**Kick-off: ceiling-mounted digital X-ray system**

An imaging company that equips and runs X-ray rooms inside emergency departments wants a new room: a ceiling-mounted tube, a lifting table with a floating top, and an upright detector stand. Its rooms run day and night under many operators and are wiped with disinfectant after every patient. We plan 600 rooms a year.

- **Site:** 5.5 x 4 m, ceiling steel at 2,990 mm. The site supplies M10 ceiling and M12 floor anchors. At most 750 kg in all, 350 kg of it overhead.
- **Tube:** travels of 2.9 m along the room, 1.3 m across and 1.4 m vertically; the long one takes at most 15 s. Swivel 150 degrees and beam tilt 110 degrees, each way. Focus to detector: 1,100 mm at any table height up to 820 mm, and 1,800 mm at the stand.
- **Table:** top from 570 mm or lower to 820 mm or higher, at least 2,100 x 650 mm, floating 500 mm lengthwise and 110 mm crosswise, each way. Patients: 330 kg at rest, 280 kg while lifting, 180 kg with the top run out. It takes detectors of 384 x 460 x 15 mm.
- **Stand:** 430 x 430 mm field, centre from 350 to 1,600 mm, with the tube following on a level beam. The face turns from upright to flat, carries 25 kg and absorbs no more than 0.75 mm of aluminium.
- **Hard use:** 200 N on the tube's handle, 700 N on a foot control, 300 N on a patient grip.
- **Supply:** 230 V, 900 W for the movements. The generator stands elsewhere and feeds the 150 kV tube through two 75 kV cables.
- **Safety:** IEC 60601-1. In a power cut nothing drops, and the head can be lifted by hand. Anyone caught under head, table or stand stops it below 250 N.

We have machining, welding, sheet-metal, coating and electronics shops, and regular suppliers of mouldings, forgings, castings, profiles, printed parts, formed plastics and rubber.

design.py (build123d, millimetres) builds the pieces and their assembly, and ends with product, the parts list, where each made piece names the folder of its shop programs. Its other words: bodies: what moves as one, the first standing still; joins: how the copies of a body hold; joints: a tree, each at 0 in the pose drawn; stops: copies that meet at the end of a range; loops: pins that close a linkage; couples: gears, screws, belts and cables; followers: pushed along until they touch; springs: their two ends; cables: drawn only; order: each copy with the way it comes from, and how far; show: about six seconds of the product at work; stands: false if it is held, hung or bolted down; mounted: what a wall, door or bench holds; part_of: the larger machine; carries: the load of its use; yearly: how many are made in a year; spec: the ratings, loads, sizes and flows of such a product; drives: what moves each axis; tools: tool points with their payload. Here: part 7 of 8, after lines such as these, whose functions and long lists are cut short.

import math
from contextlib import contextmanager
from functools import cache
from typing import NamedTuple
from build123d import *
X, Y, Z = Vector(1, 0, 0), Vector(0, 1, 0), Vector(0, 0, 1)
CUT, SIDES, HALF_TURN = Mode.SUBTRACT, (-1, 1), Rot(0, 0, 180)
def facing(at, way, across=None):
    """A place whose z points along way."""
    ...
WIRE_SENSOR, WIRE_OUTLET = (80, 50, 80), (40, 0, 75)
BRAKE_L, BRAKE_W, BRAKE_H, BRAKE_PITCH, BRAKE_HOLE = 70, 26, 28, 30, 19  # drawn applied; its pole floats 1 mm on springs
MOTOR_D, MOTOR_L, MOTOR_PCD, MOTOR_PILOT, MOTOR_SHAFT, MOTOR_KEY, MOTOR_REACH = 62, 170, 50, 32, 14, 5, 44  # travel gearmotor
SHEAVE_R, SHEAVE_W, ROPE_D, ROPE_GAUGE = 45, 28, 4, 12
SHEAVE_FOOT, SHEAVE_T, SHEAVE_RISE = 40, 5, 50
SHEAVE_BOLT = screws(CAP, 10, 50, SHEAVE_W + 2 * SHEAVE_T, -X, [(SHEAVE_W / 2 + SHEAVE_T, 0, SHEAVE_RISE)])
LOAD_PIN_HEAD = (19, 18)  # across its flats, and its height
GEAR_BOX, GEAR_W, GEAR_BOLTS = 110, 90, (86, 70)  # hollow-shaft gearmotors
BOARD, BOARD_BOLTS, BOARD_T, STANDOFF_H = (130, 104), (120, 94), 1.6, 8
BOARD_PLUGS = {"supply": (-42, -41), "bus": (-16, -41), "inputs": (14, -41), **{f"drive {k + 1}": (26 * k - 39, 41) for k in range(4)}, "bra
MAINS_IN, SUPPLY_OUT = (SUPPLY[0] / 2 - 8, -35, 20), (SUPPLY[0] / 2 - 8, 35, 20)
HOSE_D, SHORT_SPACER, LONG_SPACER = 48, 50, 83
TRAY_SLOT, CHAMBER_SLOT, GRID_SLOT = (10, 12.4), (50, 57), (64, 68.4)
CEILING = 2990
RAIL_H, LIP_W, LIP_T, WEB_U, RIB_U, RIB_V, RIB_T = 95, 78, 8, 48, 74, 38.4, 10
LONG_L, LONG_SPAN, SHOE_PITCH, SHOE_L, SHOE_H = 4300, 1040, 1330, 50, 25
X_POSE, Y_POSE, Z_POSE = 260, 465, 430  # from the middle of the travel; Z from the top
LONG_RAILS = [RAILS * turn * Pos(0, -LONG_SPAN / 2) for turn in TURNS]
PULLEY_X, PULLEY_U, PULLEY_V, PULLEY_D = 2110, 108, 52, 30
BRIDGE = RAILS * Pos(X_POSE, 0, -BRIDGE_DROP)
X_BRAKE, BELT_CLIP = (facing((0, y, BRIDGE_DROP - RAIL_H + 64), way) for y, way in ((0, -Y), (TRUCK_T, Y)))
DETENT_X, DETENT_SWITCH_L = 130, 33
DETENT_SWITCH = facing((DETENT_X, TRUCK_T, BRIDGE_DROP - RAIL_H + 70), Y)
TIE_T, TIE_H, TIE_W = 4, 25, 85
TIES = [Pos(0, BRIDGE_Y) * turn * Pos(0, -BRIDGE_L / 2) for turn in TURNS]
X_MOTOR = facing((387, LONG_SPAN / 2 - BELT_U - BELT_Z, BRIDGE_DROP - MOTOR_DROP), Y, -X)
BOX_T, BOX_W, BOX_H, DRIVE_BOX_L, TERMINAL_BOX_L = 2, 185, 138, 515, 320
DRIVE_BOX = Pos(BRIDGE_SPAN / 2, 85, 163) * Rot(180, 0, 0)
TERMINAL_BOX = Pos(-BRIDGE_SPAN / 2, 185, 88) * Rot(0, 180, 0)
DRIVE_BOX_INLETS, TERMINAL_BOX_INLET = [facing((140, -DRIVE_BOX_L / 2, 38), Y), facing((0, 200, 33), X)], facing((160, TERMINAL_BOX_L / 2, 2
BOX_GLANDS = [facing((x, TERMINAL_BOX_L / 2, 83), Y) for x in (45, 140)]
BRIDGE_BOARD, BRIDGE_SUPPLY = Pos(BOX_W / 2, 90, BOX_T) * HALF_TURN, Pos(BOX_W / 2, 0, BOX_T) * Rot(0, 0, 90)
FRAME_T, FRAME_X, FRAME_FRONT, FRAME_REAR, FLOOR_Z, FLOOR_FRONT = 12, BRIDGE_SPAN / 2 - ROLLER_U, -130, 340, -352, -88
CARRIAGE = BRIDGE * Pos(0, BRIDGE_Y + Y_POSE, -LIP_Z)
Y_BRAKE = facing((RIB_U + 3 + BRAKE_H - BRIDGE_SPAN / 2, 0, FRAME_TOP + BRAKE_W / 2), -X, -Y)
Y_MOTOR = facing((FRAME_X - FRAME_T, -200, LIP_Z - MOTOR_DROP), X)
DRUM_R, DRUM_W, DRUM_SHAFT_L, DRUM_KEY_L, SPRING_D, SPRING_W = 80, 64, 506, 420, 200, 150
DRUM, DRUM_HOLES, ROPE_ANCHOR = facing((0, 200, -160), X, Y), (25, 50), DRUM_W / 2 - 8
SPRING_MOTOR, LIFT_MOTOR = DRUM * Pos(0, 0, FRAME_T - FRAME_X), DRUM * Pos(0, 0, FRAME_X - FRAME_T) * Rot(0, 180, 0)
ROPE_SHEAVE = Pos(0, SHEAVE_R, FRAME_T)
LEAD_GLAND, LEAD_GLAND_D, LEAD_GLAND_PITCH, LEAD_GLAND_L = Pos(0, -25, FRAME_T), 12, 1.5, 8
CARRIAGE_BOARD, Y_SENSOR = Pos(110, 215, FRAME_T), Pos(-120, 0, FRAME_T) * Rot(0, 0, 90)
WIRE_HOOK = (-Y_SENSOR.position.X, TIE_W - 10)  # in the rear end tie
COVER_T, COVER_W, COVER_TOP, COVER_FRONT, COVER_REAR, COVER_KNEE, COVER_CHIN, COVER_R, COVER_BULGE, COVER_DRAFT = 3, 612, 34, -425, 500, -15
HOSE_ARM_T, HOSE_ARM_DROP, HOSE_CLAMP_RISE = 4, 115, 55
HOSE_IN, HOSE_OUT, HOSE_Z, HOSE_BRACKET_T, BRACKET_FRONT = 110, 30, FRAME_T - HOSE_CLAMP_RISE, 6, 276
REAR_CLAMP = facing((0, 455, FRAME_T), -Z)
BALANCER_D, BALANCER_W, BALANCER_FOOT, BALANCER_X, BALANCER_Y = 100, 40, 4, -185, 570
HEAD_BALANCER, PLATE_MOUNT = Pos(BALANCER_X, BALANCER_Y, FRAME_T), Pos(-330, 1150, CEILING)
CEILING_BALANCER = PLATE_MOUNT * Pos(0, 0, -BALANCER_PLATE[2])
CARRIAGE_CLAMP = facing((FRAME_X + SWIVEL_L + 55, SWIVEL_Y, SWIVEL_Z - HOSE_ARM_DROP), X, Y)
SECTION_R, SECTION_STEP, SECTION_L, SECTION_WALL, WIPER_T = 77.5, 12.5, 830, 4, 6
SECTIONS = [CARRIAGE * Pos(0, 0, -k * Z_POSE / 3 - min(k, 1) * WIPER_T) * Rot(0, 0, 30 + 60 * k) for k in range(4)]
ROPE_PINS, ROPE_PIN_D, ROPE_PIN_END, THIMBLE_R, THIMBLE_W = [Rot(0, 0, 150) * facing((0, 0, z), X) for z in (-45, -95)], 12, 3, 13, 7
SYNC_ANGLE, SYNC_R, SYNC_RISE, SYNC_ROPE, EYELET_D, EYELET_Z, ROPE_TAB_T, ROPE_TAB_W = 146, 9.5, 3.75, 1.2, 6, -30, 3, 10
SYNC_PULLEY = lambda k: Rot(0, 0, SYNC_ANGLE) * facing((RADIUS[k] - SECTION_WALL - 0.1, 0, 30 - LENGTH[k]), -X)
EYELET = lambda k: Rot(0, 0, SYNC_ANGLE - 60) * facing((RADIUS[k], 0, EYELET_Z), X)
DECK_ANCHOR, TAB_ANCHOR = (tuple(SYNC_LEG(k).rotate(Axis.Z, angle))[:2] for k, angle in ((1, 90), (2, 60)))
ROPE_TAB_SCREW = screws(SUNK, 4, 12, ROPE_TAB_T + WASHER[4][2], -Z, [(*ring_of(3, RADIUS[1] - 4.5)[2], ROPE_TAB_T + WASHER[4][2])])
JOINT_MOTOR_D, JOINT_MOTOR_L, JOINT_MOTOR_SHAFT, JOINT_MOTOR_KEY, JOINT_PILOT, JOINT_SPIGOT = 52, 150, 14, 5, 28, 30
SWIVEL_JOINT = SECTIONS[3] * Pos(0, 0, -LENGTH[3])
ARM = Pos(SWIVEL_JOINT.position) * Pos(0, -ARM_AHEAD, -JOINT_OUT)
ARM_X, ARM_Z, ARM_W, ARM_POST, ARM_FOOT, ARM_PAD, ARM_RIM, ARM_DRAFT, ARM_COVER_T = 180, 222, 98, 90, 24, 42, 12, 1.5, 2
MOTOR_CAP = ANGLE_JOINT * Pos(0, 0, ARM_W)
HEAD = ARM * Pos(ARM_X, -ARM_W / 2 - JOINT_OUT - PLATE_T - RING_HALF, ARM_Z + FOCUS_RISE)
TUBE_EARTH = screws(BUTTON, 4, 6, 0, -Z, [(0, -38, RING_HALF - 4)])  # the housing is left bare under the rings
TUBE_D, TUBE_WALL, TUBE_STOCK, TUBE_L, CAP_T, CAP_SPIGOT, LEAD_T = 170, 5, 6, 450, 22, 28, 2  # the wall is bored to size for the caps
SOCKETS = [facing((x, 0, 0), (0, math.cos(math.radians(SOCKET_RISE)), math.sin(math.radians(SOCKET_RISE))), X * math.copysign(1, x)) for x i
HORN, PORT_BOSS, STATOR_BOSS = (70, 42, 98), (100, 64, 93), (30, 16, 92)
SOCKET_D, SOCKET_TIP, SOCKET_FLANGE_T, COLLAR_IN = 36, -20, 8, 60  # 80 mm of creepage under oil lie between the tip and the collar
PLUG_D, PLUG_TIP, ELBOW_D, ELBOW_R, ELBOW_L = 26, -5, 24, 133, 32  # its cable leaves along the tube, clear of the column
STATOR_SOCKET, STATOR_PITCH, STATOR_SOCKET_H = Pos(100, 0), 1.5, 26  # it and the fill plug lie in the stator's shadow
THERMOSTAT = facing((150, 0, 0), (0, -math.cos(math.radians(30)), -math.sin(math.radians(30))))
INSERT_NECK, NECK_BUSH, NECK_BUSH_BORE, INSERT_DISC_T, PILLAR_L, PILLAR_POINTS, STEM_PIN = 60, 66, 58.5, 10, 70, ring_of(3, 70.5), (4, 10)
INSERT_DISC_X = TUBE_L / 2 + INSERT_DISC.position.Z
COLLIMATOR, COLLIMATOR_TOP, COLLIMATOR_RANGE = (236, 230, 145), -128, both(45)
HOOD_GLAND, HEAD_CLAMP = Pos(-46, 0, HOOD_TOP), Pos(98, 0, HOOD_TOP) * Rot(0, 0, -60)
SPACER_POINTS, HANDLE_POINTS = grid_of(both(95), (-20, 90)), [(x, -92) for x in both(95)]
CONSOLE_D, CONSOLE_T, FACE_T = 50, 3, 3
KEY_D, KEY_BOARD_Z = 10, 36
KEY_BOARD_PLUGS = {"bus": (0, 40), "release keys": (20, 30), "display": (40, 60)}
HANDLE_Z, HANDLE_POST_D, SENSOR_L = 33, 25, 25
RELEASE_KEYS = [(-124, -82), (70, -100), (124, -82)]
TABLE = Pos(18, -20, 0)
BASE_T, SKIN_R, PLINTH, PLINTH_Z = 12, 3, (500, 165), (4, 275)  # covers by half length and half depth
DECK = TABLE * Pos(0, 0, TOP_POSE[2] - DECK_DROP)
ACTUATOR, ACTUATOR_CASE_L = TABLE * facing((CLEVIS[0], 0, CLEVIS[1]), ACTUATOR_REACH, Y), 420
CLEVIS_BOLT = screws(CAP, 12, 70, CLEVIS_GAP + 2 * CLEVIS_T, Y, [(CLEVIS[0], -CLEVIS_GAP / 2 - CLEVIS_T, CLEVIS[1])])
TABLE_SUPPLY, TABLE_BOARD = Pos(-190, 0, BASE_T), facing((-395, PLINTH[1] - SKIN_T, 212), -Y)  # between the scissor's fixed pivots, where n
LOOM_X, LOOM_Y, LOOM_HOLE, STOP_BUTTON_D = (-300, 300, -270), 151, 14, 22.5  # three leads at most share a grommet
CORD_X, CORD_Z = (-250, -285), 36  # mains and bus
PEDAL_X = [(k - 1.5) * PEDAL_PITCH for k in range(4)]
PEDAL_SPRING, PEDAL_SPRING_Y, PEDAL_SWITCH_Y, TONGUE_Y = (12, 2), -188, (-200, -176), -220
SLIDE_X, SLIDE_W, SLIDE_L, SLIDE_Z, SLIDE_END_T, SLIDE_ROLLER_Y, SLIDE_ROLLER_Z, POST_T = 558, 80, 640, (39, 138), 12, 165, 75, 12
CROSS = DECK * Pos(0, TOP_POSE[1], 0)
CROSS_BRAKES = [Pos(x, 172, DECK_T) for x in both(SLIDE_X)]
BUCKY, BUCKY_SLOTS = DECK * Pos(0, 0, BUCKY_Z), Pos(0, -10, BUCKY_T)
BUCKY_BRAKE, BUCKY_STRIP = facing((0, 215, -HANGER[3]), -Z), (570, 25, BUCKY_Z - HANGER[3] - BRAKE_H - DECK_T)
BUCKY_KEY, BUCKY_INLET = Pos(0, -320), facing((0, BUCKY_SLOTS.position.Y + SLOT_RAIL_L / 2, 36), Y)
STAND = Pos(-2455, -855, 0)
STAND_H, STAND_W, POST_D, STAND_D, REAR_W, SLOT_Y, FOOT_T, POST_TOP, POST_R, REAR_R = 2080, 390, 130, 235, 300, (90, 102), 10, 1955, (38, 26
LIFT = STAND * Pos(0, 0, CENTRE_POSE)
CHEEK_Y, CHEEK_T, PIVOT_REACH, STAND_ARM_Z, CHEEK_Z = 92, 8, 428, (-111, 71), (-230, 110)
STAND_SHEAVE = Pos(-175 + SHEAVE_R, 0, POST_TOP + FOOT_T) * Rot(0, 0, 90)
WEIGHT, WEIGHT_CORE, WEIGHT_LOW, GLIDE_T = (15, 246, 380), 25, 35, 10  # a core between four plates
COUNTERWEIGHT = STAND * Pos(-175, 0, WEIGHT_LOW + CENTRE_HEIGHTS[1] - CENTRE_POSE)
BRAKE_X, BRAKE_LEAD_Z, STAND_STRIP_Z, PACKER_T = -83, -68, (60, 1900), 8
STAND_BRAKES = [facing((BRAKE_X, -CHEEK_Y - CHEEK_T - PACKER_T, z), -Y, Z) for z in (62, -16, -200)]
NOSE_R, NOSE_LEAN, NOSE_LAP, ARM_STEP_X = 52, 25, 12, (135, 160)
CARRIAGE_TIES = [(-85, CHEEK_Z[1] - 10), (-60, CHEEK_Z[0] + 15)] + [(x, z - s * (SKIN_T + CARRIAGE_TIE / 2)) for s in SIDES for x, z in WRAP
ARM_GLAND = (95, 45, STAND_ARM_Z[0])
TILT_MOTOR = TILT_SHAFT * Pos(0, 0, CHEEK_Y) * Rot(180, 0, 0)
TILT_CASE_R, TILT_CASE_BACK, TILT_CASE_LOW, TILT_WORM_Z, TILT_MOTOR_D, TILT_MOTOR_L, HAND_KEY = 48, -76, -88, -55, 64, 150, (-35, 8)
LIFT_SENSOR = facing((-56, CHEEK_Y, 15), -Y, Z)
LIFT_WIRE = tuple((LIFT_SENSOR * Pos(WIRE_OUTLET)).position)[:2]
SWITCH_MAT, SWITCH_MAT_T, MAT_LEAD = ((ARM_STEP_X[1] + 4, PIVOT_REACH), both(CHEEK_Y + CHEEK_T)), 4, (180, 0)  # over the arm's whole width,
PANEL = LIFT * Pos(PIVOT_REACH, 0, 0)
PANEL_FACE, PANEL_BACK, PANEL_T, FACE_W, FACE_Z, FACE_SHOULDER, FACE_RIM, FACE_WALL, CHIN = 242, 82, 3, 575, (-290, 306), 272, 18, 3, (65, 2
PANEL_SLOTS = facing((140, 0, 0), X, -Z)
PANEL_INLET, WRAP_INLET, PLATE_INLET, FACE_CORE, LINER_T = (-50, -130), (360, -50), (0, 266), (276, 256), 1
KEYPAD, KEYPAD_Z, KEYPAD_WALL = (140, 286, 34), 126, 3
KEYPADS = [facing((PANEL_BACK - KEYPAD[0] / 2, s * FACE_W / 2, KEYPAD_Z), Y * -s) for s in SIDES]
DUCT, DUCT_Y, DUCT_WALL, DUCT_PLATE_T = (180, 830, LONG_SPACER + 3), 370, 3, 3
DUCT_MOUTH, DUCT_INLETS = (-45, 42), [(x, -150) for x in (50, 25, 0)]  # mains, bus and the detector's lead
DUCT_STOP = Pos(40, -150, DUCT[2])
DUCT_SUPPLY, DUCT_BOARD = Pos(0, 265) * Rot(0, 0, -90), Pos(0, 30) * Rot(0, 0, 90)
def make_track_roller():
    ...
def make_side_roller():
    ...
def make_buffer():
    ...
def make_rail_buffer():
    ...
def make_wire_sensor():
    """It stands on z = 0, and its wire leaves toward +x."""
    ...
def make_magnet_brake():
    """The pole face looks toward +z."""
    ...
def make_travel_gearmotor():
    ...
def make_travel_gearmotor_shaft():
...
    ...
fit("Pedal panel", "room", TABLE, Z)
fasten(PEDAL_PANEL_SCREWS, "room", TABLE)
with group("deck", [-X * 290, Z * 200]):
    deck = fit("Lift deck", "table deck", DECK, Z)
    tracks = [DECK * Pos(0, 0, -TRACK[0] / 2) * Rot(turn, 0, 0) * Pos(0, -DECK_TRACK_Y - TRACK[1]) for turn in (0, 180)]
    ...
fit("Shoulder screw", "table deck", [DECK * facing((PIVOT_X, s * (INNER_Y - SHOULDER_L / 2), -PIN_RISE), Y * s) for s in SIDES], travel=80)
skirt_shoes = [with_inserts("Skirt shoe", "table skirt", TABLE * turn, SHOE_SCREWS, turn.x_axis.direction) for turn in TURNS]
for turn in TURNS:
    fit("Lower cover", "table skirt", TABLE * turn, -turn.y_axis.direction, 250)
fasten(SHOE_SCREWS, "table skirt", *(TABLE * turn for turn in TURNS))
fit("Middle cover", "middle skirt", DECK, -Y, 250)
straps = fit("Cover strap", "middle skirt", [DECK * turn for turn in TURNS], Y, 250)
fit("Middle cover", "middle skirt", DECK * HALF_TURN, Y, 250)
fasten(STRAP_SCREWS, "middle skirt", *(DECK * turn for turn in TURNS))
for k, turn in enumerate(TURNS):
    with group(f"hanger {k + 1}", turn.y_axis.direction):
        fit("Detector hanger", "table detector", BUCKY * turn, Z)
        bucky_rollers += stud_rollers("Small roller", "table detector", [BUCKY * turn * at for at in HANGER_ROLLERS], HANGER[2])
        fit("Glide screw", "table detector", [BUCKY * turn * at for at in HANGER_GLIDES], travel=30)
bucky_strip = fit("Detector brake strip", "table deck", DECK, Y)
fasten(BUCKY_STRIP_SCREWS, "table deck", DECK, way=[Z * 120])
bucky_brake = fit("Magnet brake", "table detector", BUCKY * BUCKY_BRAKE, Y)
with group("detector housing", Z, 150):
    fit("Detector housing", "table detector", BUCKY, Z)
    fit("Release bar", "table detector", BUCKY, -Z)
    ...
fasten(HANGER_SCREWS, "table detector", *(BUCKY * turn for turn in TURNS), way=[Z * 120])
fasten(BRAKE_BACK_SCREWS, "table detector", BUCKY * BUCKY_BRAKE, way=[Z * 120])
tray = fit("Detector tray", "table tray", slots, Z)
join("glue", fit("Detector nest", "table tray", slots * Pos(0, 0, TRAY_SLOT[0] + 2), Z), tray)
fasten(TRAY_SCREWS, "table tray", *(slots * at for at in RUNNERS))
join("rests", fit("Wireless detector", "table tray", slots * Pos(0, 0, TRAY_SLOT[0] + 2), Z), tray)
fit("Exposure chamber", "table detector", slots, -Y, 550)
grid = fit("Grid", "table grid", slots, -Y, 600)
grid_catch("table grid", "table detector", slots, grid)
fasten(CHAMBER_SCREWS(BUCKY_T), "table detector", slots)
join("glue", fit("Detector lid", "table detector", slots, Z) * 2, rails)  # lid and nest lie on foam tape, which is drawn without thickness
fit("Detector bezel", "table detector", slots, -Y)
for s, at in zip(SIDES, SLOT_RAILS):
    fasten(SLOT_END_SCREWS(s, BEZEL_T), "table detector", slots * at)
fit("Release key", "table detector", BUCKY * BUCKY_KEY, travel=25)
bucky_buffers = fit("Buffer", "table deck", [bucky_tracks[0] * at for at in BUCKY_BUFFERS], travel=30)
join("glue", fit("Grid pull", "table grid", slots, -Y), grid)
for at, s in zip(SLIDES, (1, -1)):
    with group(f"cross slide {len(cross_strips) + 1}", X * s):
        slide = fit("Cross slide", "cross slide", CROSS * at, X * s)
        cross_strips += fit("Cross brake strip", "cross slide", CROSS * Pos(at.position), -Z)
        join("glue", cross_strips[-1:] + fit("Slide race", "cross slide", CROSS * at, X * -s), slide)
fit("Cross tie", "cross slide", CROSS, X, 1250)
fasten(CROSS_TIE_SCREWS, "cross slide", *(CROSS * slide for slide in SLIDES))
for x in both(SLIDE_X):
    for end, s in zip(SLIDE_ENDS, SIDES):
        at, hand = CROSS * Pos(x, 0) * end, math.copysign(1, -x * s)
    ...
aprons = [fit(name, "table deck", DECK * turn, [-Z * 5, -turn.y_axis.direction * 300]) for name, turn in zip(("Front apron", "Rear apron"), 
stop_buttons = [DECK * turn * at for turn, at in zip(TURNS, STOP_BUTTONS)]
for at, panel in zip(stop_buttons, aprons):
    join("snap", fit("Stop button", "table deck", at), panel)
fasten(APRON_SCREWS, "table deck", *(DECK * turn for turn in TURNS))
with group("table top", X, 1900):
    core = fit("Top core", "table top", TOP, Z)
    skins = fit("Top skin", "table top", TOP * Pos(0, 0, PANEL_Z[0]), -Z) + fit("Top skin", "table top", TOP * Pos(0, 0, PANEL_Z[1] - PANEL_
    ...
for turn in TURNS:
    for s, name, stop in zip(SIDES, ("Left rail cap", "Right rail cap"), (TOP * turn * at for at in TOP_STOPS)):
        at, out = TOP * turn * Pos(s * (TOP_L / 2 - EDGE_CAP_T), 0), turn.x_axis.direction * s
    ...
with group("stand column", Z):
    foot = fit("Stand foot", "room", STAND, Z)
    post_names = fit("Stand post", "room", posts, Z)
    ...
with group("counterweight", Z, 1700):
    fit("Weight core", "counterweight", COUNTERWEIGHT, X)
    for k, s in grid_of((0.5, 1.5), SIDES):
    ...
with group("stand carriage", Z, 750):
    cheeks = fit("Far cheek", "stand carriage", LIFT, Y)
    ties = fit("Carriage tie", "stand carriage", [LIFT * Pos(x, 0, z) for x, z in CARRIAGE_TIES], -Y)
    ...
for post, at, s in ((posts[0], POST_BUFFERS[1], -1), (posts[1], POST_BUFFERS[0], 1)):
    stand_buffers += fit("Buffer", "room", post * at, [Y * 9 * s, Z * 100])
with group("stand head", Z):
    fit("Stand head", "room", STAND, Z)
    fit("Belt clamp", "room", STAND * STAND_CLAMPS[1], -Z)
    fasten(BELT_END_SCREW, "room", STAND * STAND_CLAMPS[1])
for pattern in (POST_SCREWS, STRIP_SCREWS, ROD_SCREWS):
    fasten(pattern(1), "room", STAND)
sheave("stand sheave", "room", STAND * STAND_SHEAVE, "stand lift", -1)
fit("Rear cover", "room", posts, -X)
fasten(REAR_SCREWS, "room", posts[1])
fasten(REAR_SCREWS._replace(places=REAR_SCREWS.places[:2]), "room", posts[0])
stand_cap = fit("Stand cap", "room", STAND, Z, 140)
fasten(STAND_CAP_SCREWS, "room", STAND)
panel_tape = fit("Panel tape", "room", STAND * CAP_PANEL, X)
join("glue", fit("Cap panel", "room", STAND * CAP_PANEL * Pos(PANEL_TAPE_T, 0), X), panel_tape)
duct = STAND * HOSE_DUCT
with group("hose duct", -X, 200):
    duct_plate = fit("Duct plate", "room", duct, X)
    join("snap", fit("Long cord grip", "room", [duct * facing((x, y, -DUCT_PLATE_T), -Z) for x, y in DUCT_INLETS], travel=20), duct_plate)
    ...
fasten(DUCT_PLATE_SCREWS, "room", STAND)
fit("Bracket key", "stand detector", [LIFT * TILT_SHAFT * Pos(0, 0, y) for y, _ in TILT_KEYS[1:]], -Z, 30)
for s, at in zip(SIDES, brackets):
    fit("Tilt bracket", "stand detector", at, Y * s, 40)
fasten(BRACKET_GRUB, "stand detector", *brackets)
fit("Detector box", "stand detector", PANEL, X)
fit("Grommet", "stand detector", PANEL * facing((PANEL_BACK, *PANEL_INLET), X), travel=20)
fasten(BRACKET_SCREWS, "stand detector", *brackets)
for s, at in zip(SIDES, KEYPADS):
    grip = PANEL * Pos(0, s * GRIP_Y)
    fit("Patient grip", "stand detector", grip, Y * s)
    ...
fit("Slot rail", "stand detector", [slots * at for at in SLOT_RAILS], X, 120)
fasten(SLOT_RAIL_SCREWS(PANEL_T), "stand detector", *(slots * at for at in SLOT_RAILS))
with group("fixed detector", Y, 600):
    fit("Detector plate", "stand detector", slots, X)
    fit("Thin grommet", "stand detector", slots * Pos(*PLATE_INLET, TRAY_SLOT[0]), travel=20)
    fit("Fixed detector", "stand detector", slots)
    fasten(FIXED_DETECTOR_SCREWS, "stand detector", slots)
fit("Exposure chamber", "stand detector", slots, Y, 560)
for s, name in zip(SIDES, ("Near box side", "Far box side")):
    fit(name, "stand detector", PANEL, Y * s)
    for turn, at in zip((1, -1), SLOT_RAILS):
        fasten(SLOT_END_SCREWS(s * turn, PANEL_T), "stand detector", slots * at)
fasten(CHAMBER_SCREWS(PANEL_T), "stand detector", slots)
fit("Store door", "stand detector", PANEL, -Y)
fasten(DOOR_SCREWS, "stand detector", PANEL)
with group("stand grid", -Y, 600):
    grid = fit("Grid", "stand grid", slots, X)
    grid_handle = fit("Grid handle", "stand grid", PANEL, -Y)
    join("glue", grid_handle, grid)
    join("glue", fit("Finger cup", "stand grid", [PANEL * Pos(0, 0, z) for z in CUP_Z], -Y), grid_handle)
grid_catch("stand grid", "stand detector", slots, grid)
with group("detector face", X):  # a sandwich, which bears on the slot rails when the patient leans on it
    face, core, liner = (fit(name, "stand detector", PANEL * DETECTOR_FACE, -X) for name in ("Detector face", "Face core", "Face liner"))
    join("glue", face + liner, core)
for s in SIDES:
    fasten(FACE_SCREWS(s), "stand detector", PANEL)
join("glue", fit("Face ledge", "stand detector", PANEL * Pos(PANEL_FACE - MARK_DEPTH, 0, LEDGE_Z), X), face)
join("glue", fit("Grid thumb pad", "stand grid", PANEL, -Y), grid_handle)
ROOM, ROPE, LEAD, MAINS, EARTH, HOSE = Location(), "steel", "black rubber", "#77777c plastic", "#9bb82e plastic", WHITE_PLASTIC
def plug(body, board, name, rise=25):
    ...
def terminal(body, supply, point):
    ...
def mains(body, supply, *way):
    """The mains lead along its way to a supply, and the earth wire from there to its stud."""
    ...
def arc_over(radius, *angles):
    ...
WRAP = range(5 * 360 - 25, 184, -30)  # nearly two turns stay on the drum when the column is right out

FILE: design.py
for s in SIDES:
    x, pin = s * ROPE_GAUGE / 2, Pos(SECTIONS[3].position) * Pos(ROPE_PINS[s > 0].position)
    turns = [(u, v, s * ROPE_ANCHOR + (x - s * ROPE_ANCHOR) * k / (len(WRAP) - 1)) for k, (u, v) in enumerate(arc_over(DRUM_R, *WRAP))]
    cable(ROPE_D, ROPE, ("drum", CARRIAGE * DRUM, (DRUM_HOLES[1] + 8, 0, s * ROPE_ANCHOR), (DRUM_R - 4, 0, s * ROPE_ANCHOR), (DRUM_R, -6, s * ROPE_ANCHOR), *turns),
          ("carriage", CARRIAGE, (x, 2 * SHEAVE_R + 8, FRAME_T / 2)),
          ("rope sheave", CARRIAGE * ROPE_SHEAVE, *((x, y, SHEAVE_RISE + z) for y, z in arc_over(SHEAVE_R, 10, 50, 90, 135, 180))),
          ("carriage", CARRIAGE, (x, 0, 0)), ("column", Pos(SECTIONS[3].position), (x, -3, -10)), ("column", pin, (x, -THIMBLE_R, 20), *((x, y, z) for y, z in arc_over(THIMBLE_R, 180, 225, 270, 315, 360)), (x, -4, 30)))
    cable(ROPE_D, ROPE, ("stand carriage", LIFT, (CARRIAGE_TIES[0][0], x / 2, CHEEK_Z[1] + 32), (CARRIAGE_TIES[0][0], x, CHEEK_Z[1] + 100)),
          ("stand sheave", STAND * STAND_SHEAVE, *((x, y, SHEAVE_RISE + z) for y, z in arc_over(SHEAVE_R, 180, 135, 90, 45, 0))),
          ("counterweight", COUNTERWEIGHT, (0, x, WEIGHT[2] + 100), (0, x / 2, WEIGHT[2] + 32)))
for k, frame, anchor, top in ((1, CARRIAGE, DECK_ANCHOR, FRAME_T), (2, SECTIONS[1], TAB_ANCHOR, ROPE_TAB_SCREW.grip)):
    cable(SYNC_ROPE, ROPE, (SECTION_BODIES[k - 1], frame, (*anchor, top), (*anchor, 0)),
          (SECTION_BODIES[k], SECTIONS[k] * SYNC_PULLEY(k), *((x, y, SYNC_RISE) for x, y in arc_over(SYNC_R, 0, 45, 90, 135, 180))),
          (SECTION_BODIES[k + 1], SECTIONS[k + 1] * EYELET(k + 1), (-2, -25, 4), (0, -4, 3.5), (0, 0, 0), (0, 0, -SECTION_WALL - 3)))

# The measuring belt, and the lead of its potentiometer
belt_v, belt_r = PULLEY_V + 12, PULLEY_D / 2
round_pulley = lambda s: [(s * (PULLEY_X + x), PULLEY_U + s * y, belt_v) for x, y in arc_over(belt_r, -90, 0, 90)]
clip_end = lambda s: ("bridge", LONG_RAILS[1], (22 * s - X_POSE, PULLEY_U - belt_r, belt_v))
cable(2, LEAD, clip_end(1), ("room", LONG_RAILS[1], *round_pulley(1), *round_pulley(-1)), clip_end(-1))
cable(4, LEAD, ("room", LONG_RAILS[1], (PULLEY_X, PULLEY_U, PULLEY_V + 42), (PULLEY_X, PULLEY_U, RAIL_H + SHOE_H)))

# Ceiling, bridge and carriage
terminal_box, drive_box = BRIDGE * TERMINAL_BOX, BRIDGE * DRIVE_BOX
supply, board, glands = terminal_box * BRIDGE_SUPPLY, drive_box * BRIDGE_BOARD, [terminal_box * at for at in BOX_GLANDS]
rear_end = lambda hose, x, z: (hose + x, REAR_CLAMP.position.Y - 25, HOSE_Z + z)
# The ceiling's hose comes down at the middle of the travel, and a balancer holds up the 1.3 m that it needs at the rails' ends
outlet, bight = glands[1].position.X - X_POSE, CEILING_BALANCER * Pos(0, 0, -230)
cable(HOSE_D, HOSE, ("room", ROOM, (outlet, 940, CEILING), (outlet + 15, 945, 2800), (-610, 1000, 2630), (-480, 1090, 2660)), ("room", bight, (0, 0, 0)),
      ("bridge", ROOM, (-250, 1040, 2620), (-215, 860, 2440), (-290, 740, 2490), (-480, 620, 2640), (-490, 400, 2720)), ("bridge", glands[1], (0, 0, 120), (0, 0, 0)))
cable(2, ROPE, ("room", CEILING_BALANCER, (0, 0, -BALANCER_D - BALANCER_FOOT)), ("room", bight, (0, 0, HOSE_D / 2)))
cable(HOSE_D, HOSE, ("bridge", glands[0], (0, 0, 0), (0, 0, 150)), ("bridge", ROOM, (-385, 480, 2750), (-350, 710, 2720), (-200, 800, 2600)),
      ("carriage", ROOM, (-20, 810, 2520), (90, 760, 2600)), ("carriage", CARRIAGE, (HOSE_IN, COVER_REAR + 60, HOSE_Z), rear_end(HOSE_IN, 0, 0)))
# The head's hose slides through the guide on the swivel. It draws on a loop of 1.2 m behind the carriage, which a balancer takes back as the head rises
bight = CARRIAGE * HEAD_BALANCER * Pos(-60, 50, -150)
cable(HOSE_D, HOSE, ("carriage", CARRIAGE, rear_end(HOSE_OUT, 0, 0), (HOSE_OUT, COVER_REAR + 30, HOSE_Z), (-60, 630, -90)), ("carriage", bight, (0, 0, 0)),
      ("carriage", CARRIAGE, (-430, 600, -170), (-440, 600, -270), (-250, 610, -300), (-80, 670, -305), (20, 700, -371), (130, 690, -300), (200, 620, -150), (300, 550, -45), (400, 420, 0), (448, 335, -60)),
      ("carriage", CARRIAGE * CARRIAGE_CLAMP, (0, 22, HOSE_CLAMP_RISE), (0, -22, HOSE_CLAMP_RISE)),
      ("second section", ROOM, (430, 430, 2355)), ("third section", ROOM, (415, 480, 2165), (390, 340, 1980)), ("column", ROOM, (355, 30, 1872)),
      ("head", HEAD * HEAD_CLAMP, (0, 22, HOSE_CLAMP_RISE), (0, -22, HOSE_CLAMP_RISE)), ("head", HEAD, (25, -45, 290), (-30, -30, 385), (-62, 5, 350)), ("head", HEAD * HOOD_GLAND, (0, 0, 60), (0, 0, 0)))
cable(2, ROPE, ("carriage", CARRIAGE * HEAD_BALANCER, (-20, 15, -BALANCER_D)), ("carriage", bight, (0, 0, HOSE_D / 2)))
mains("bridge", supply, ("bridge", glands[1], (-8, 14, 0), (-8, 14, -20)))
for v in (-9, 9):
    cable(16, MAINS, ("bridge", glands[1], (0, v + 6, 0), (12, v + 6, -30)), ("bridge", terminal_box, (BOX_W / 2, 116, 77 - v)), ("bridge", glands[0], (-12, v + 6, -30), (0, v + 6, 0)))
    cable(16, MAINS, ("carriage", CARRIAGE, rear_end(HOSE_IN, 0, v), (HOSE_IN - 10, 385, HOSE_Z + v), (HOSE_OUT + 10, 385, HOSE_Z + v), rear_end(HOSE_OUT, 0, v)))
cable(10, LEAD, ("bridge", supply, SUPPLY_OUT, (SUPPLY_OUT[0] + 12, SUPPLY_OUT[1], 40)), ("bridge", glands[0], (10, 14, -22), (10, 14, 0)))
cable(10, LEAD, plug("bridge", board, "supply"), ("bridge", drive_box, (138, 60, 76), (140, -150, 40), (140, -270, 38)), ("bridge", BRIDGE, (410, 400, 122), (330, 372, 122), (-330, 372, 122), (-430, 372, 120), (-470, 385, 92)),
      ("bridge", terminal_box, (160, 172, 26), (158, 148, 28), (125, 135, 42), (85, 128, 52)), terminal("bridge", supply, SUPPLY_OUT))
cable(6, LEAD, plug("bridge", board, "bus"), ("bridge", drive_box, (118, 60, 76), (133, -150, 44), (133, -270, 43)), ("bridge", BRIDGE, (405, 408, 116), (330, 382, 122), (-330, 382, 122), (-425, 382, 122), (-463, 392, 90)),
      ("bridge", terminal_box, (153, 172, 30), (153, 145, 32), (150, 125, 58)), ("bridge", glands[1], (10, -8, -22), (10, -8, 0)))
cable(6, LEAD, ("bridge", glands[1], (-10, -8, 0), (-14, -10, -16)), ("bridge", glands[0], (16, 10, -16), (12, 8, 0)))
cable(8, LEAD, plug("bridge", board, "drive 1"), ("bridge", BRIDGE * X_MOTOR, (0, 0, -MOTOR_L - 60), (0, 0, -MOTOR_L)))

cable(4, LEAD, plug("bridge", board, "brake 1"), ("bridge", drive_box * DRIVE_BOX_INLETS[1], (0, 0, 40), (0, 0, -30)), ("bridge", BRIDGE, (220, -200, 125), (DETENT_X + 15, -370, 150)),
      ("bridge", trucks[0] * X_BRAKE, (DETENT_X, 6, -25), (DETENT_X, 6, 2), (DETENT_X - 12, 3, 13), (BRAKE_L / 2, 0, 14)))
cable(3, LEAD, plug("bridge", board, "inputs"), ("bridge", drive_box, (100, 60, 74), (140, -150, 32), (140, -270, 31)), ("bridge", BRIDGE, (410, 395, 132), (330, 372, 132), (60 - DETENT_X, 372, 135), (5 - DETENT_X, 380, 170)),
      ("bridge", trucks[1] * DETENT_SWITCH, (0, 3, 25), (0, 0, 3)))
board = CARRIAGE * CARRIAGE_BOARD
cable(10, LEAD, plug("carriage", board, "supply"), ("carriage", CARRIAGE, (66, 250, 68), (70, 330, 35), (76, 395, -15), rear_end(HOSE_IN, -14, 0)))
cable(6, LEAD, plug("carriage", board, "bus"), ("carriage", CARRIAGE, (120, 240, 75), (146, 330, 35), (142, 395, -15), rear_end(HOSE_IN, 14, 0)))
cable(4, LEAD, plug("carriage", board, "inputs"), ("carriage", CARRIAGE, (70, 130, 82), (-60, 120, 60), (-110, 70, 35)), ("carriage", CARRIAGE * Y_SENSOR, (WIRE_SENSOR[0] / 2, 0, 20)))
cable(1, ROPE, ("carriage", CARRIAGE * Y_SENSOR, WIRE_OUTLET), ("bridge", BRIDGE * TIES[1], (*WIRE_HOOK, RAIL_H - TIE_H)))
cable(4, LEAD, plug("carriage", board, "inputs"), ("carriage", CARRIAGE, (110, 130, 76), (85, 70, 66)), ("carriage", CARRIAGE * ROPE_SHEAVE * SHEAVE_BOLT.places[0], (0, 0, LOAD_PIN_HEAD[1] + 20), (0, 0, LOAD_PIN_HEAD[1])))
cable(8, LEAD, plug("carriage", board, "drive 1"), ("carriage", CARRIAGE, (130, 150, 65), (150, 50, 10), (130, -30, -40), (85, -115, -45), (15, -150, -35)), ("carriage", CARRIAGE * Y_MOTOR, (0, 0, -MOTOR_L - 30), (0, 0, -MOTOR_L)))
cable(8, LEAD, plug("carriage", board, "drive 2"), ("carriage", CARRIAGE, (155, 310, 60), (170, 350, -20), (173, 380, -100)), ("carriage", CARRIAGE * LIFT_MOTOR, (-180, 0, GEAR_W / 2), (-135, 0, GEAR_W / 2)))
cable(6, LEAD, plug("carriage", board, "drive 3"), ("carriage", CARRIAGE, (100, 110, 72), (80, 0, 76)), ("carriage", CARRIAGE * LEAD_GLAND, (28, 0, 66), (0, 0, 36), (0, 0, -42)),
      ("column", Pos(SWIVEL_JOINT.position), *((0, LEAD_GLAND.position.Y, z) for z in (SECTION_L, 300)), (0, -12, JOINT_MOTOR_L)))
cable(10, LEAD, plug("carriage", board, "drive 4"), ("carriage", CARRIAGE, (80, 300, 70), (-5, 340, 35), (-4, 395, -15), rear_end(HOSE_OUT, -14, 0)))
cable(4, LEAD, plug("carriage", board, "brake 1"), ("carriage", CARRIAGE, (60, 140, 72), (-150, 110, 75), (-215, 70, 75)), ("carriage", CARRIAGE * Y_BRAKE, (-BRAKE_L / 2, 0, 10)))

# Tube head
inlet = lambda x, y: ("head", HEAD * HOOD_GLAND, (x, y, 0), (x, y, -15))
behind = (SOCKETS[1] * Pos(0, 0, ELBOW_R)).position
for s, at, way in zip(SIDES, sockets, (((-48, 40, 106), (-42, 80, 98), (-58, 114, 80)), ((-22, 42, 106), (8, 90, 102), (55, 121, 76)))):
    cable(16, HOSE, inlet(9 * s, 10), ("head", HEAD, *way, (s * 105, behind.Y + 1, behind.Z + 2)), ("head", at, (-ELBOW_L, 0, ELBOW_R)))
    cable(3, HOSE, ("head", at, (0, 0, SOCKET_TIP), (-4, 0, SOCKET_TIP - 14), (-18, 0, SOCKET_TIP - 12), (-23, 0, -12)), ("head", HEAD, (s * (INSERT_DISC_X + INSERT_DISC_T + 8), 0, 0)))
cable(2.5, EARTH, inlet(-8, -14), ("head", HEAD, (-62, -28, 114)), ("head", rings[0] * TUBE_EARTH.places[0], (0, 0, 2)))
cable(6, MAINS, inlet(14, -6), ("head", HEAD, (-5, -30, 114), (45, -44, 112), (85, -42, 110)), ("head", stator_socket, *((0, y, STATOR_BOSS[2] + STATOR_SOCKET_H - 8) for y in (-24, -10))))
cable(3, HOSE, inlet(16, 0), ("head", HEAD, (20, -45, 108), (55, -70, 103), (85, -78, 99), (102, -90, 60), (105, -92, 0)), ("head", HEAD * THERMOSTAT, (-35, 0, TUBE_D / 2 + 6), (-24, 0, TUBE_D / 2 + 6)))
cable(4, MAINS, ("head", stator_socket, (0, 0, TUBE_D / 2 - TUBE_STOCK), (2, 0, 72), (5, 0, 64), (5, 0, 56)))
cable(6, LEAD, inlet(0, -14), ("head", HEAD, (-25, -60, 105), (0, -110, 88)), ("head", console, (0, 42, -22), (*KEY_BOARD_PLUGS["bus"], 0), (*KEY_BOARD_PLUGS["bus"], KEY_BOARD_Z)))
x, y = KEY_BOARD_PLUGS["display"]  # a side-entry plug, 4.3 high
cable(2, LEAD, ("head", console, (x, y - 5, KEY_BOARD_Z + BOARD_T + 2), (x, y - 20, KEY_BOARD_Z + BOARD_T + 2.5), (x, y - 32, CONSOLE_D - 6)))
for x, y in HANDLE_POINTS:
    s = math.copysign(1, x)
    cable(3, LEAD, ("head", console, (x - s * HANDLE_POST_D / 2, y, HANDLE_Z - 15), (x - s * 24, y - 3, 4), (x * 0.6, y + 8, -12), (x * 0.2, -20, -14), (-6, 30, -10), (-6, 38, 2), (*KEY_BOARD_PLUGS["bus"], KEY_BOARD_Z)))
for x, y in RELEASE_KEYS:
    cable(2, LEAD, ("head", console, (x, y, HANDLE_Z + 2), (x, y, HANDLE_Z - 6), (x * 0.9, y + 14, -6), (x * 0.4, -40, -6), (7, 26, -8), (7, 35, 1), (12, 33, 14), (*KEY_BOARD_PLUGS["release keys"], KEY_BOARD_Z)))
cable(14, HOSE, inlet(-12, -8), ("head", HEAD, (-30, 50, 125), (5, 106, 122), (50, 139, 85), (140, 125, -40), (195, 60, -100), (225, 30, -165)), ("collimator", HEAD, (190, 30, -222), (COLLIMATOR[0] / 2, 30, -215)))
cable(6, LEAD, inlet(-16, 4), ("head", HEAD, (-60, 55, 124), (-20, 106, 116), (0, 160, 110)), ("arm", ARM * MOTOR_CAP, (-95, 0, 10), (-50, 0, 100), (0, 0, 90), (0, 0, JOINT_MOTOR_L - ARM_W)))

# Table
supply, board = TABLE * TABLE_SUPPLY, TABLE * TABLE_BOARD
mains("room", supply, ("room", TABLE, (CORD_X[0], PLINTH[1] + 5, CORD_Z), (CORD_X[0], 150, CORD_Z), (-240, 128, 28), (-190, 90, 22), (-70, 75, 30), (-62, 0, 50)))
down = lambda name, y: ("room", TABLE, (TABLE_BOARD.position.X + BOARD_PLUGS[name][0] + 4, 122, 135), (-375, y, 75))
cable(10, LEAD, plug("room", board, "supply"), down("supply", 136), ("room", TABLE, (-310, 136, 22), (-140, 132, 22), (-75, 88, 30)), terminal("room", supply, SUPPLY_OUT))
cable(6, LEAD, plug("room", board, "bus"), down("bus", 146), ("room", TABLE, (-310, 140, 40), (CORD_X[1], 150, CORD_Z), (CORD_X[1], PLINTH[1] + 5, CORD_Z)))
cable(8, LEAD, plug("room", board, "drive 1"), ("room", TABLE, (-455, 100, 220), (-458, 125, 120), (-380, 156, 62), (-200, 154, 58), (-40, 145, 50), (0, 132, 60)), ("actuator", ACTUATOR, (110, 0, 65), (80, 0, 65)))
cable(4, LEAD, plug("room", board, "drive 2"), ("room", TABLE, (-425, 100, 215), (-425, 124, 130), (-375, 132, 75), (-310, 129, 16), (-70, 125, 16), (-28, 92, 16), (-28, -55, 16), (0, -85, 28)),
      ("room", TABLE * CLEVIS_BOLT.places[0], (0, 0, LOAD_PIN_HEAD[1] + 20), (0, 0, LOAD_PIN_HEAD[1])))
for x in PEDAL_X:
    cable(3, LEAD, plug("room", board, "inputs"), down("inputs", 128), ("room", TABLE, (-310, 125, 16), (-70, 120, 16), (-35, 90, 16), (-35, -120, 16), (math.copysign(14, x) - 35, -159, 16),
          (x + 40 - math.copysign(4, x), -160, 16), (x + 40, PEDAL_SWITCH_Y[1], 16)))
riser = lambda x: (("room", TABLE, (-322, 135, 165), (-280, 150, 110), (math.copysign(160, x) - 40, 150, 100), (x, LOOM_Y, 240)),
                   ("table deck", DECK, (x, LOOM_Y, -90), (x, LOOM_Y, 0), (x + math.copysign(20, x), LOOM_Y - 10, 18)))
for s, x, at in zip(SIDES, LOOM_X, CROSS_BRAKES):
    cable(4, LEAD, plug("room", board, "brake 1"), *riser(x), ("table deck", DECK, (s * 490, 132, 14), (s * 545, 135, 16)), ("table deck", DECK * at, (0, -BRAKE_W / 2, 10)))
    cable(4, LEAD, plug("room", board, "brake 1"), *riser(x), ("table deck", DECK, (s * 470, 110, 14), (s * 500, 70, 55), (s * 497, 110, 125)),
          ("cross slide", CROSS, (s * 497, SLIDE_L / 2, 126), (s * (SLIDE_X - BRAKE_L / 2), SLIDE_L / 2 + SLIDE_END_T + BRAKE_W / 2, 122)))
trailing = *riser(LOOM_X[2]), ("table deck", DECK, (-340, 122, 26), (-440, 125, 28), (-470, 160, 44), (-465, 240, 44), (-380, 310, 55))
cable(5, LEAD, plug("room", board, "drive 4"), *trailing, ("table detector", BUCKY * BUCKY_INLET, (-60, 0, 45), (0, 0, 25), (0, 0, -10)), ("table detector", BUCKY, (0, 225, 55)))
under_housing = lambda s, y: ("table detector", BUCKY, (s * 200, -312, -10), (s * 240, -270, -4), (s * 240, y, -4))
to_key = lambda s: ("table detector", BUCKY * BUCKY_KEY, (0, 0, -18), (s * 6, 0, -24), (s * 30, 0, -18))
cable(3, LEAD, to_key(-1), under_housing(-1, 270), *((body, frame, *points[::-1]) for body, frame, *points in (plug("room", board, "brake 2"), *trailing)[::-1]))
cable(3, LEAD, to_key(1), under_housing(1, 190), ("table detector", BUCKY * BUCKY_BRAKE, (215, 0, 10), (BRAKE_L / 2, 0, BRAKE_H / 2)))
for s, x, at in zip(SIDES, LOOM_X, stop_buttons):
    cable(4, LEAD, plug("room", board, "bus"), *riser(x), ("table deck", DECK, (s * 470, 90, 13), (s * 535, 30, 14), (s * SLIDE_X, 20, -20)), ("table deck", at, (0, 0, -45), (0, 0, -20)))

# Stand
supply, board, mouth = duct * DUCT_SUPPLY, duct * DUCT_BOARD, (DUCT_MOUTH[0], 20 - DUCT[1] / 2, DUCT_MOUTH[1])
cord = lambda k: ((*DUCT_INLETS[k], -DUCT_PLATE_T - 8), (*DUCT_INLETS[k], 10))
mains("room", supply, ("room", duct, *cord(0), (62, -110, 30), (62, 80, 30), (10, 110, 60)))
cable(6, LEAD, plug("room", board, "bus"), ("room", duct, (35, -80, 50), *cord(1)[::-1]))
cable(4, LEAD, plug("room", board, "bus"), ("room", duct, (48, -70, 58)), ("room", duct * DUCT_STOP, (0, 25, -32), (0, 0, -20)))
cable(10, LEAD, plug("room", board, "supply"), ("room", duct, (45, 80, 60)), terminal("room", supply, SUPPLY_OUT))
stand_hose = (("room", duct, mouth, (mouth[0], mouth[1] - 120, mouth[2])), ("room", ROOM, (-2575, -500, 890), (-2480, -640, 738), (-2350, -830, 885)),
              ("stand carriage", LIFT * facing(ARM_GLAND, -Z), (0, 0, 150), (0, 0, 0)))
cable(HOSE_D, HOSE, *stand_hose)


def down_hose(x, y):
    return ("room", duct, (mouth[0] + x / 2, mouth[1] + 60, mouth[2])), *stand_hose, ("stand carriage", LIFT * Pos(ARM_GLAND), (x, y, 25))


def to_arm(name, x, y):
    """From a plug down the duct and through the hose into the arm."""
    return plug("room", board, name), ("room", duct, (mouth[0] + x, -90, 55)), *down_hose(x, y)


through_slot = lambda z: ("stand carriage", LIFT, (45, 75, z - 8), (15, CHEEK_Y + CHEEK_T / 2, z), (-22, CHEEK_Y + CHEEK_T / 2, z), (-55, 70, z))
cable(7, LEAD, *to_arm("drive 1", -10, 8), through_slot(-44), ("stand carriage", LIFT, (-80, -30, -55), (-83, -65, -101)))
cable(4, LEAD, *to_arm("brake 1", -10, -8), through_slot(-36), ("stand carriage", LIFT, (BRAKE_X, -60, -66), (BRAKE_X, -104, BRAKE_LEAD_Z)))
for at in STAND_BRAKES:
    (x, y, z), s = (at * Pos(0, 0, BRAKE_H / 2)).position, math.copysign(1, at.position.Z - BRAKE_LEAD_Z)
    cable(3, LEAD, ("stand carriage", LIFT, (x, -104, BRAKE_LEAD_Z), (x + 8, y + 4, BRAKE_LEAD_Z), (x + 25, y, BRAKE_LEAD_Z + 18 * s), (x + 25, y, z - 14 * s), (x + BRAKE_W / 2, y, z)))
cable(8, LEAD, *to_arm("drive 2", 8, 8), ("stand carriage", LIFT * TILT_MOTOR, *((TILT_CASE_BACK - TILT_MOTOR_L - x, TILT_WORM_Z, GEAR_W / 2) for x in (40, 0))))
cable(4, LEAD, *to_arm("inputs", 0, 10), ("stand carriage", LIFT, (45, 75, -46), (15, CHEEK_Y + CHEEK_T / 2, -33), (-22, CHEEK_Y + CHEEK_T / 2, -33)), ("stand carriage", LIFT * LIFT_SENSOR, (-50, 0, 15), (-WIRE_SENSOR[0] / 2, 0, 20)))
cable(1, ROPE, ("stand carriage", LIFT * LIFT_SENSOR, WIRE_OUTLET), ("room", STAND, (*LIFT_WIRE, POST_TOP + FOOT_T)))
cable(3, LEAD, *to_arm("inputs", 0, -10), ("stand carriage", LIFT, (150, -5, -10), (*MAT_LEAD, NOSE_R - 20), (*MAT_LEAD, NOSE_R)))
through_arm = lambda y: (("stand carriage", LIFT, (230, -30, -60), (345, y, -75), (WRAP_INLET[0], y, STAND_ARM_Z[0]), (385, y, -160)), ("stand detector", PANEL, (50, y, -135), (PANEL_BACK + 20, y, -130)))
cable(8, LEAD, ("room", duct, *cord(2), (-8, -172, 40), (-30, -240, 48)), *down_hose(8, -8), *through_arm(-50), ("stand detector", PANEL * PANEL_SLOTS, (130, -50, TRAY_SLOT[0] + 2)))
cable(5, LEAD, *to_arm("drive 4", 8, -8), *through_arm(-43), ("stand detector", PANEL * PANEL_SLOTS, (0, 255, -15), *((*PLATE_INLET, z) for z in (0, 14, 42)), (0, 255, 53), (0, 235, 53)))
for s, at in zip(SIDES, KEYPADS):
    y = s * (FACE_W / 2 - 22)
    cable(3, LEAD, *to_arm("inputs", 8, -8), *through_arm(-55), ("stand detector", PANEL, (PANEL_BACK + 25, y * 0.9, KEYPAD_Z - 30), (PANEL_BACK + 5, y, KEYPAD_Z), (PANEL_BACK - 20, y, KEYPAD_Z)), ("stand detector", PANEL * at, (0, 0, 15), (0, 0, 0)))

SHOW = [{"move": {"table lift": -200, "top lengthwise": 350, "top crosswise": -100, "vertical": -150, "transverse": 120, "longitudinal": -150}, "seconds": 1.5},
        {"move": {"table lift": 0, "top lengthwise": -300, "top crosswise": 0, "vertical": 0, "stand lift": -800, "stand tilt": 90, "swivel": -90}, "seconds": 1.8},
        {"move": {"top lengthwise": 0, "stand lift": -200, "stand tilt": 0, "swivel": 0}, "seconds": 1.2},
        {"move": {"longitudinal": -300, "transverse": -665, "vertical": -306, "angulation": 90}, "seconds": 1.8}]

if __name__ == "__main__":
    assembly = Compound(children=[
        *[at * make_ceiling_shoe() for at in AT["Ceiling shoe"]],  # Ceiling shoe
        AT["Front rail"][0] * make_front_rail(),  # Front rail-1
        AT["Rear rail"][0] * make_rear_rail(),  # Rear rail-1
        *[at * make_rail_clamp() for at in AT["Rail clamp"]],  # Rail clamp
        *[at * make_long_brake_strip() for at in AT["Long brake strip"]],  # Long brake strip
        *[at * make_detent_cam() for at in AT["Detent cam"]],  # Detent cam
        AT["Left bridge rail"][0] * make_left_bridge_rail(),  # Left bridge rail-1
        AT["Truck"][0] * make_truck(),  # Truck-1
        AT["Rear truck"][0] * make_rear_truck(),  # Rear truck-1
        AT["Right bridge rail"][0] * make_right_bridge_rail(),  # Right bridge rail-1
        *[at * make_track_roller() for at in AT["Track roller"]],  # Track roller
        *[at * make_side_roller() for at in AT["Side roller"]],  # Side roller
        *[at * make_magnet_brake() for at in AT["Magnet brake"]],  # Magnet brake
        AT["Belt clip"][0] * make_belt_clip(),  # Belt clip-1
        AT["Detent switch"][0] * make_detent_switch(),  # Detent switch-1
        AT["Bridge brake strip"][0] * make_bridge_brake_strip(),  # Bridge brake strip-1
        AT["Motor bracket"][0] * make_motor_bracket(),  # Motor bracket-1
        *[at * make_travel_gearmotor() for at in AT["Travel gearmotor"]],  # Travel gearmotor
        *[at * make_travel_gearmotor_shaft() for at in AT["Travel gearmotor shaft"]],  # Travel gearmotor shaft
        *[at * make_pinion() for at in AT["Pinion"]],  # Pinion
        *[at * make_drive_idler() for at in AT["Drive idler"]],  # Drive idler
        AT["Drive box"][0] * make_drive_box(),  # Drive box-1
        *[at * make_thin_grommet() for at in AT["Thin grommet"]],  # Thin grommet
        *[at * make_board_post() for at in AT["Board post"]],  # Board post
        *[at * make_node_board() for at in AT["Node board"]],  # Node board
        AT["Drive box lid"][0] * make_drive_box_lid(),  # Drive box lid-1
        AT["Terminal box"][0] * make_terminal_box(),  # Terminal box-1
        *[at * make_power_supply() for at in AT["Power supply"]],  # Power supply
        *[at * make_hose_gland() for at in AT["Hose gland"]],  # Hose gland
        AT["Terminal box lid"][0] * make_terminal_box_lid(),  # Terminal box lid-1
        *[at * make_end_stop() for at in AT["End stop"]],  # End stop
        *[at * make_rail_buffer() for at in AT["Rail buffer"]],  # Rail buffer
        *[at * make_buffer() for at in AT["Buffer"]],  # Buffer
        *[at * make_belt_clamp() for at in AT["Belt clamp"]],  # Belt clamp
        *[at * make_pulley_bracket() for at in AT["Pulley bracket"]],  # Pulley bracket
        AT["Belt idler"][0] * make_belt_idler(),  # Belt idler-1
        AT["Belt potentiometer"][0] * make_belt_potentiometer(),  # Belt potentiometer-1
        AT["Carriage deck"][0] * make_carriage_deck(),  # Carriage deck-1
        AT["Lead gland"][0] * make_lead_gland(),  # Lead gland-1
        *[at * make_wire_sensor() for at in AT["Wire sensor"]],  # Wire sensor
        AT["Fixed section"][0] * make_fixed_section(),  # Fixed section-1
        *[at * make_guide_bar() for at in AT["Guide bar"]],  # Guide bar
        AT["Carriage floor"][0] * make_carriage_floor(),  # Carriage floor-1
        AT["Second section"][0] * make_second_section(),  # Second section-1
        *[at * make_rope_pulley() for at in AT["Rope pulley"]],  # Rope pulley
        AT["Rope tab"][0] * make_rope_tab(),  # Rope tab-1
        *[at * make_section_roller() for at in AT["Section roller"]],  # Section roller
        AT["Large wiper"][0] * make_large_wiper(),  # Large wiper-1
        AT["Third section"][0] * make_third_section(),  # Third section-1
        *[at * make_rope_eyelet() for at in AT["Rope eyelet"]],  # Rope eyelet
        AT["Middle wiper"][0] * make_middle_wiper(),  # Middle wiper-1
        AT["Inner section"][0] * make_inner_section(),  # Inner section-1
        *[at * make_rope_thimble() for at in AT["Rope thimble"]],  # Rope thimble
        *[at * make_rope_pin() for at in AT["Rope pin"]],  # Rope pin
        *[at * make_pin_clip() for at in AT["Pin clip"]],  # Pin clip
        AT["Small wiper"][0] * make_small_wiper(),  # Small wiper-1
        AT["Drum shaft"][0] * make_drum_shaft(),  # Drum shaft-1
        AT["Drum key"][0] * make_drum_key(),  # Drum key-1
        AT["Rope drum"][0] * make_rope_drum(),  # Rope drum-1
        AT["Spring motor"][0] * make_spring_motor(),  # Spring motor-1
        AT["Spring motor arbor"][0] * make_spring_motor_arbor(),  # Spring motor arbor-1
        AT["Lift gearmotor"][0] * make_lift_gearmotor(),  # Lift gearmotor-1
        AT["Lift gearmotor hub"][0] * make_lift_gearmotor_hub(),  # Lift gearmotor hub-1
        AT["Left side plate"][0] * make_left_side_plate(),  # Left side plate-1
        *[at * make_flange_bearing() for at in AT["Flange bearing"]],  # Flange bearing
        *[at * make_flange_bearing_ring() for at in AT["Flange bearing ring"]],  # Flange bearing ring
        AT["Right side plate"][0] * make_right_side_plate(),  # Right side plate-1
        *[at * make_sheave_bracket() for at in AT["Sheave bracket"]],  # Sheave bracket
        *[at * make_sheave() for at in AT["Sheave"]],  # Sheave
        *[at * make_sheave_hub() for at in AT["Sheave hub"]],  # Sheave hub
        AT["Sheave load pin"][0] * make_sheave_load_pin(),  # Sheave load pin-1
        *[at * make_hose_bracket() for at in AT["Hose bracket"]],  # Hose bracket
        *[at * make_hose_clamp() for at in AT["Hose clamp"]],  # Hose clamp
        AT["Balancer bracket"][0] * make_balancer_bracket(),  # Balancer bracket-1
        *[at * make_end_tie() for at in AT["End tie"]],  # End tie
        AT["Carriage cover"][0] * make_carriage_cover(),  # Carriage cover-1
        AT["Hose swivel"][0] * make_hose_swivel(),  # Hose swivel-1
        AT["Hose arm"][0] * make_hose_arm(),  # Hose arm-1
        AT["Hose guide"][0] * make_hose_guide(),  # Hose guide-1
        AT["Balancer plate"][0] * make_balancer_plate(),  # Balancer plate-1
        *[at * make_hose_balancer() for at in AT["Hose balancer"]],  # Hose balancer
        *[at * make_joint_flange() for at in AT["Joint flange"]],  # Joint flange
        *[at * make_joint_gearmotor() for at in AT["Joint gearmotor"]],  # Joint gearmotor
        *[at * make_joint_gearmotor_shaft() for at in AT["Joint gearmotor shaft"]],  # Joint gearmotor shaft
        *[at * make_joint_housing() for at in AT["Joint housing"]],  # Joint housing
        *[at * make_stop_pin() for at in AT["Stop pin"]],  # Stop pin
        *[at * make_joint_bearing_outer() for at in AT["Joint bearing outer"]],  # Joint bearing outer
        *[at * make_joint_bearing_inner() for at in AT["Joint bearing inner"]],  # Joint bearing inner
        *[at * make_joint_shaft() for at in AT["Joint shaft"]],  # Joint shaft
        *[at * make_shaft_nut() for at in AT["Shaft nut"]],  # Shaft nut
        AT["Swivel arm"][0] * make_swivel_arm(),  # Swivel arm-1
        *[at * make_arm_cover() for at in AT["Arm cover"]],  # Arm cover
        AT["Motor cap"][0] * make_motor_cap(),  # Motor cap-1
        AT["Head back plate"][0] * make_head_back_plate(),  # Head back plate-1
        AT["Tube housing"][0] * make_tube_housing(),  # Tube housing-1
        *[at * make_socket_horn() for at in AT["Socket horn"]],  # Socket horn
        AT["Port boss"][0] * make_port_boss(),  # Port boss-1
        AT["Stator boss"][0] * make_stator_boss(),  # Stator boss-1
        AT["Lead lining"][0] * make_lead_lining(),  # Lead lining-1
        *[at * make_tube_cap() for at in AT["Tube cap"]],  # Tube cap
        *[at * make_oil_bellows() for at in AT["Oil bellows"]],  # Oil bellows
        *[at * make_lead_disc() for at in AT["Lead disc"]],  # Lead disc
        *[at * make_cap_seal() for at in AT["Cap seal"]],  # Cap seal
        *[at * make_insert_pillar() for at in AT["Insert pillar"]],  # Insert pillar
        AT["Anode disc"][0] * make_anode_disc(),  # Anode disc-1
        AT["Anode stator"][0] * make_anode_stator(),  # Anode stator-1
        AT["Tube insert"][0] * make_tube_insert(),  # Tube insert-1
        AT["Insert disc"][0] * make_insert_disc(),  # Insert disc-1
        AT["Neck bush"][0] * make_neck_bush(),  # Neck bush-1
        *[at * make_lead_collar() for at in AT["Lead collar"]],  # Lead collar
        *[at * make_socket_seal() for at in AT["Socket seal"]],  # Socket seal
        *[at * make_cable_socket() for at in AT["Cable socket"]],  # Cable socket
        *[at * make_cable_plug() for at in AT["Cable plug"]],  # Cable plug
        AT["Window seal"][0] * make_window_seal(),  # Window seal-1
        AT["Beam window"][0] * make_beam_window(),  # Beam window-1
        AT["Stator seal"][0] * make_stator_seal(),  # Stator seal-1
        AT["Stator socket"][0] * make_stator_socket(),  # Stator socket-1
        AT["Fill plug"][0] * make_fill_plug(),  # Fill plug-1
        AT["Thermostat"][0] * make_thermostat(),  # Thermostat-1
        *[at * make_clamp_ring() for at in AT["Clamp ring"]],  # Clamp ring
        *[at * make_ring_cap() for at in AT["Ring cap"]],  # Ring cap
        AT["Collimator"][0] * make_collimator(),  # Collimator-1
        AT["Collimator flange"][0] * make_collimator_flange(),  # Collimator flange-1
        AT["Head front plate"][0] * make_head_front_plate(),  # Head front plate-1
        *[at * make_handle_post() for at in AT["Handle post"]],  # Handle post
        AT["Head hood"][0] * make_head_hood(),  # Head hood-1
        *[at * make_handle_sensor() for at in AT["Handle sensor"]],  # Handle sensor
        *[at * make_short_spacer() for at in AT["Short spacer"]],  # Short spacer
        AT["Console shell"][0] * make_console_shell(),  # Console shell-1
        AT["Key board"][0] * make_key_board(),  # Key board-1
        *[at * make_key_switch() for at in AT["Key switch"]],  # Key switch
        AT["Console face"][0] * make_console_face(),  # Console face-1
        AT["Display"][0] * make_display(),  # Display-1
        AT["Handle"][0] * make_handle(),  # Handle-1
        *[at * make_release_key() for at in AT["Release key"]],  # Release key
        AT["Base plate"][0] * make_base_plate(),  # Base plate-1
        *[at * make_base_track() for at in AT["Base track"]],  # Base track
        *[at * make_pivot_lug() for at in AT["Pivot lug"]],  # Pivot lug
        *[at * make_clevis_lug() for at in AT["Clevis lug"]],  # Clevis lug
        *[at * make_pedal_lug() for at in AT["Pedal lug"]],  # Pedal lug
        *[at * make_corner_post() for at in AT["Corner post"]],  # Corner post
        AT["Pedal stop"][0] * make_pedal_stop(),  # Pedal stop-1
        *[at * make_track_race() for at in AT["Track race"]],  # Track race
        *[at * make_pedal_switch() for at in AT["Pedal switch"]],  # Pedal switch
        *[at * make_pedal_spring() for at in AT["Pedal spring"]],  # Pedal spring
        *[at * make_pedal() for at in AT["Pedal"]],  # Pedal
        *[at * make_spring_pin() for at in AT["Spring pin"]],  # Spring pin
        AT["Pedal rod"][0] * make_pedal_rod(),  # Pedal rod-1
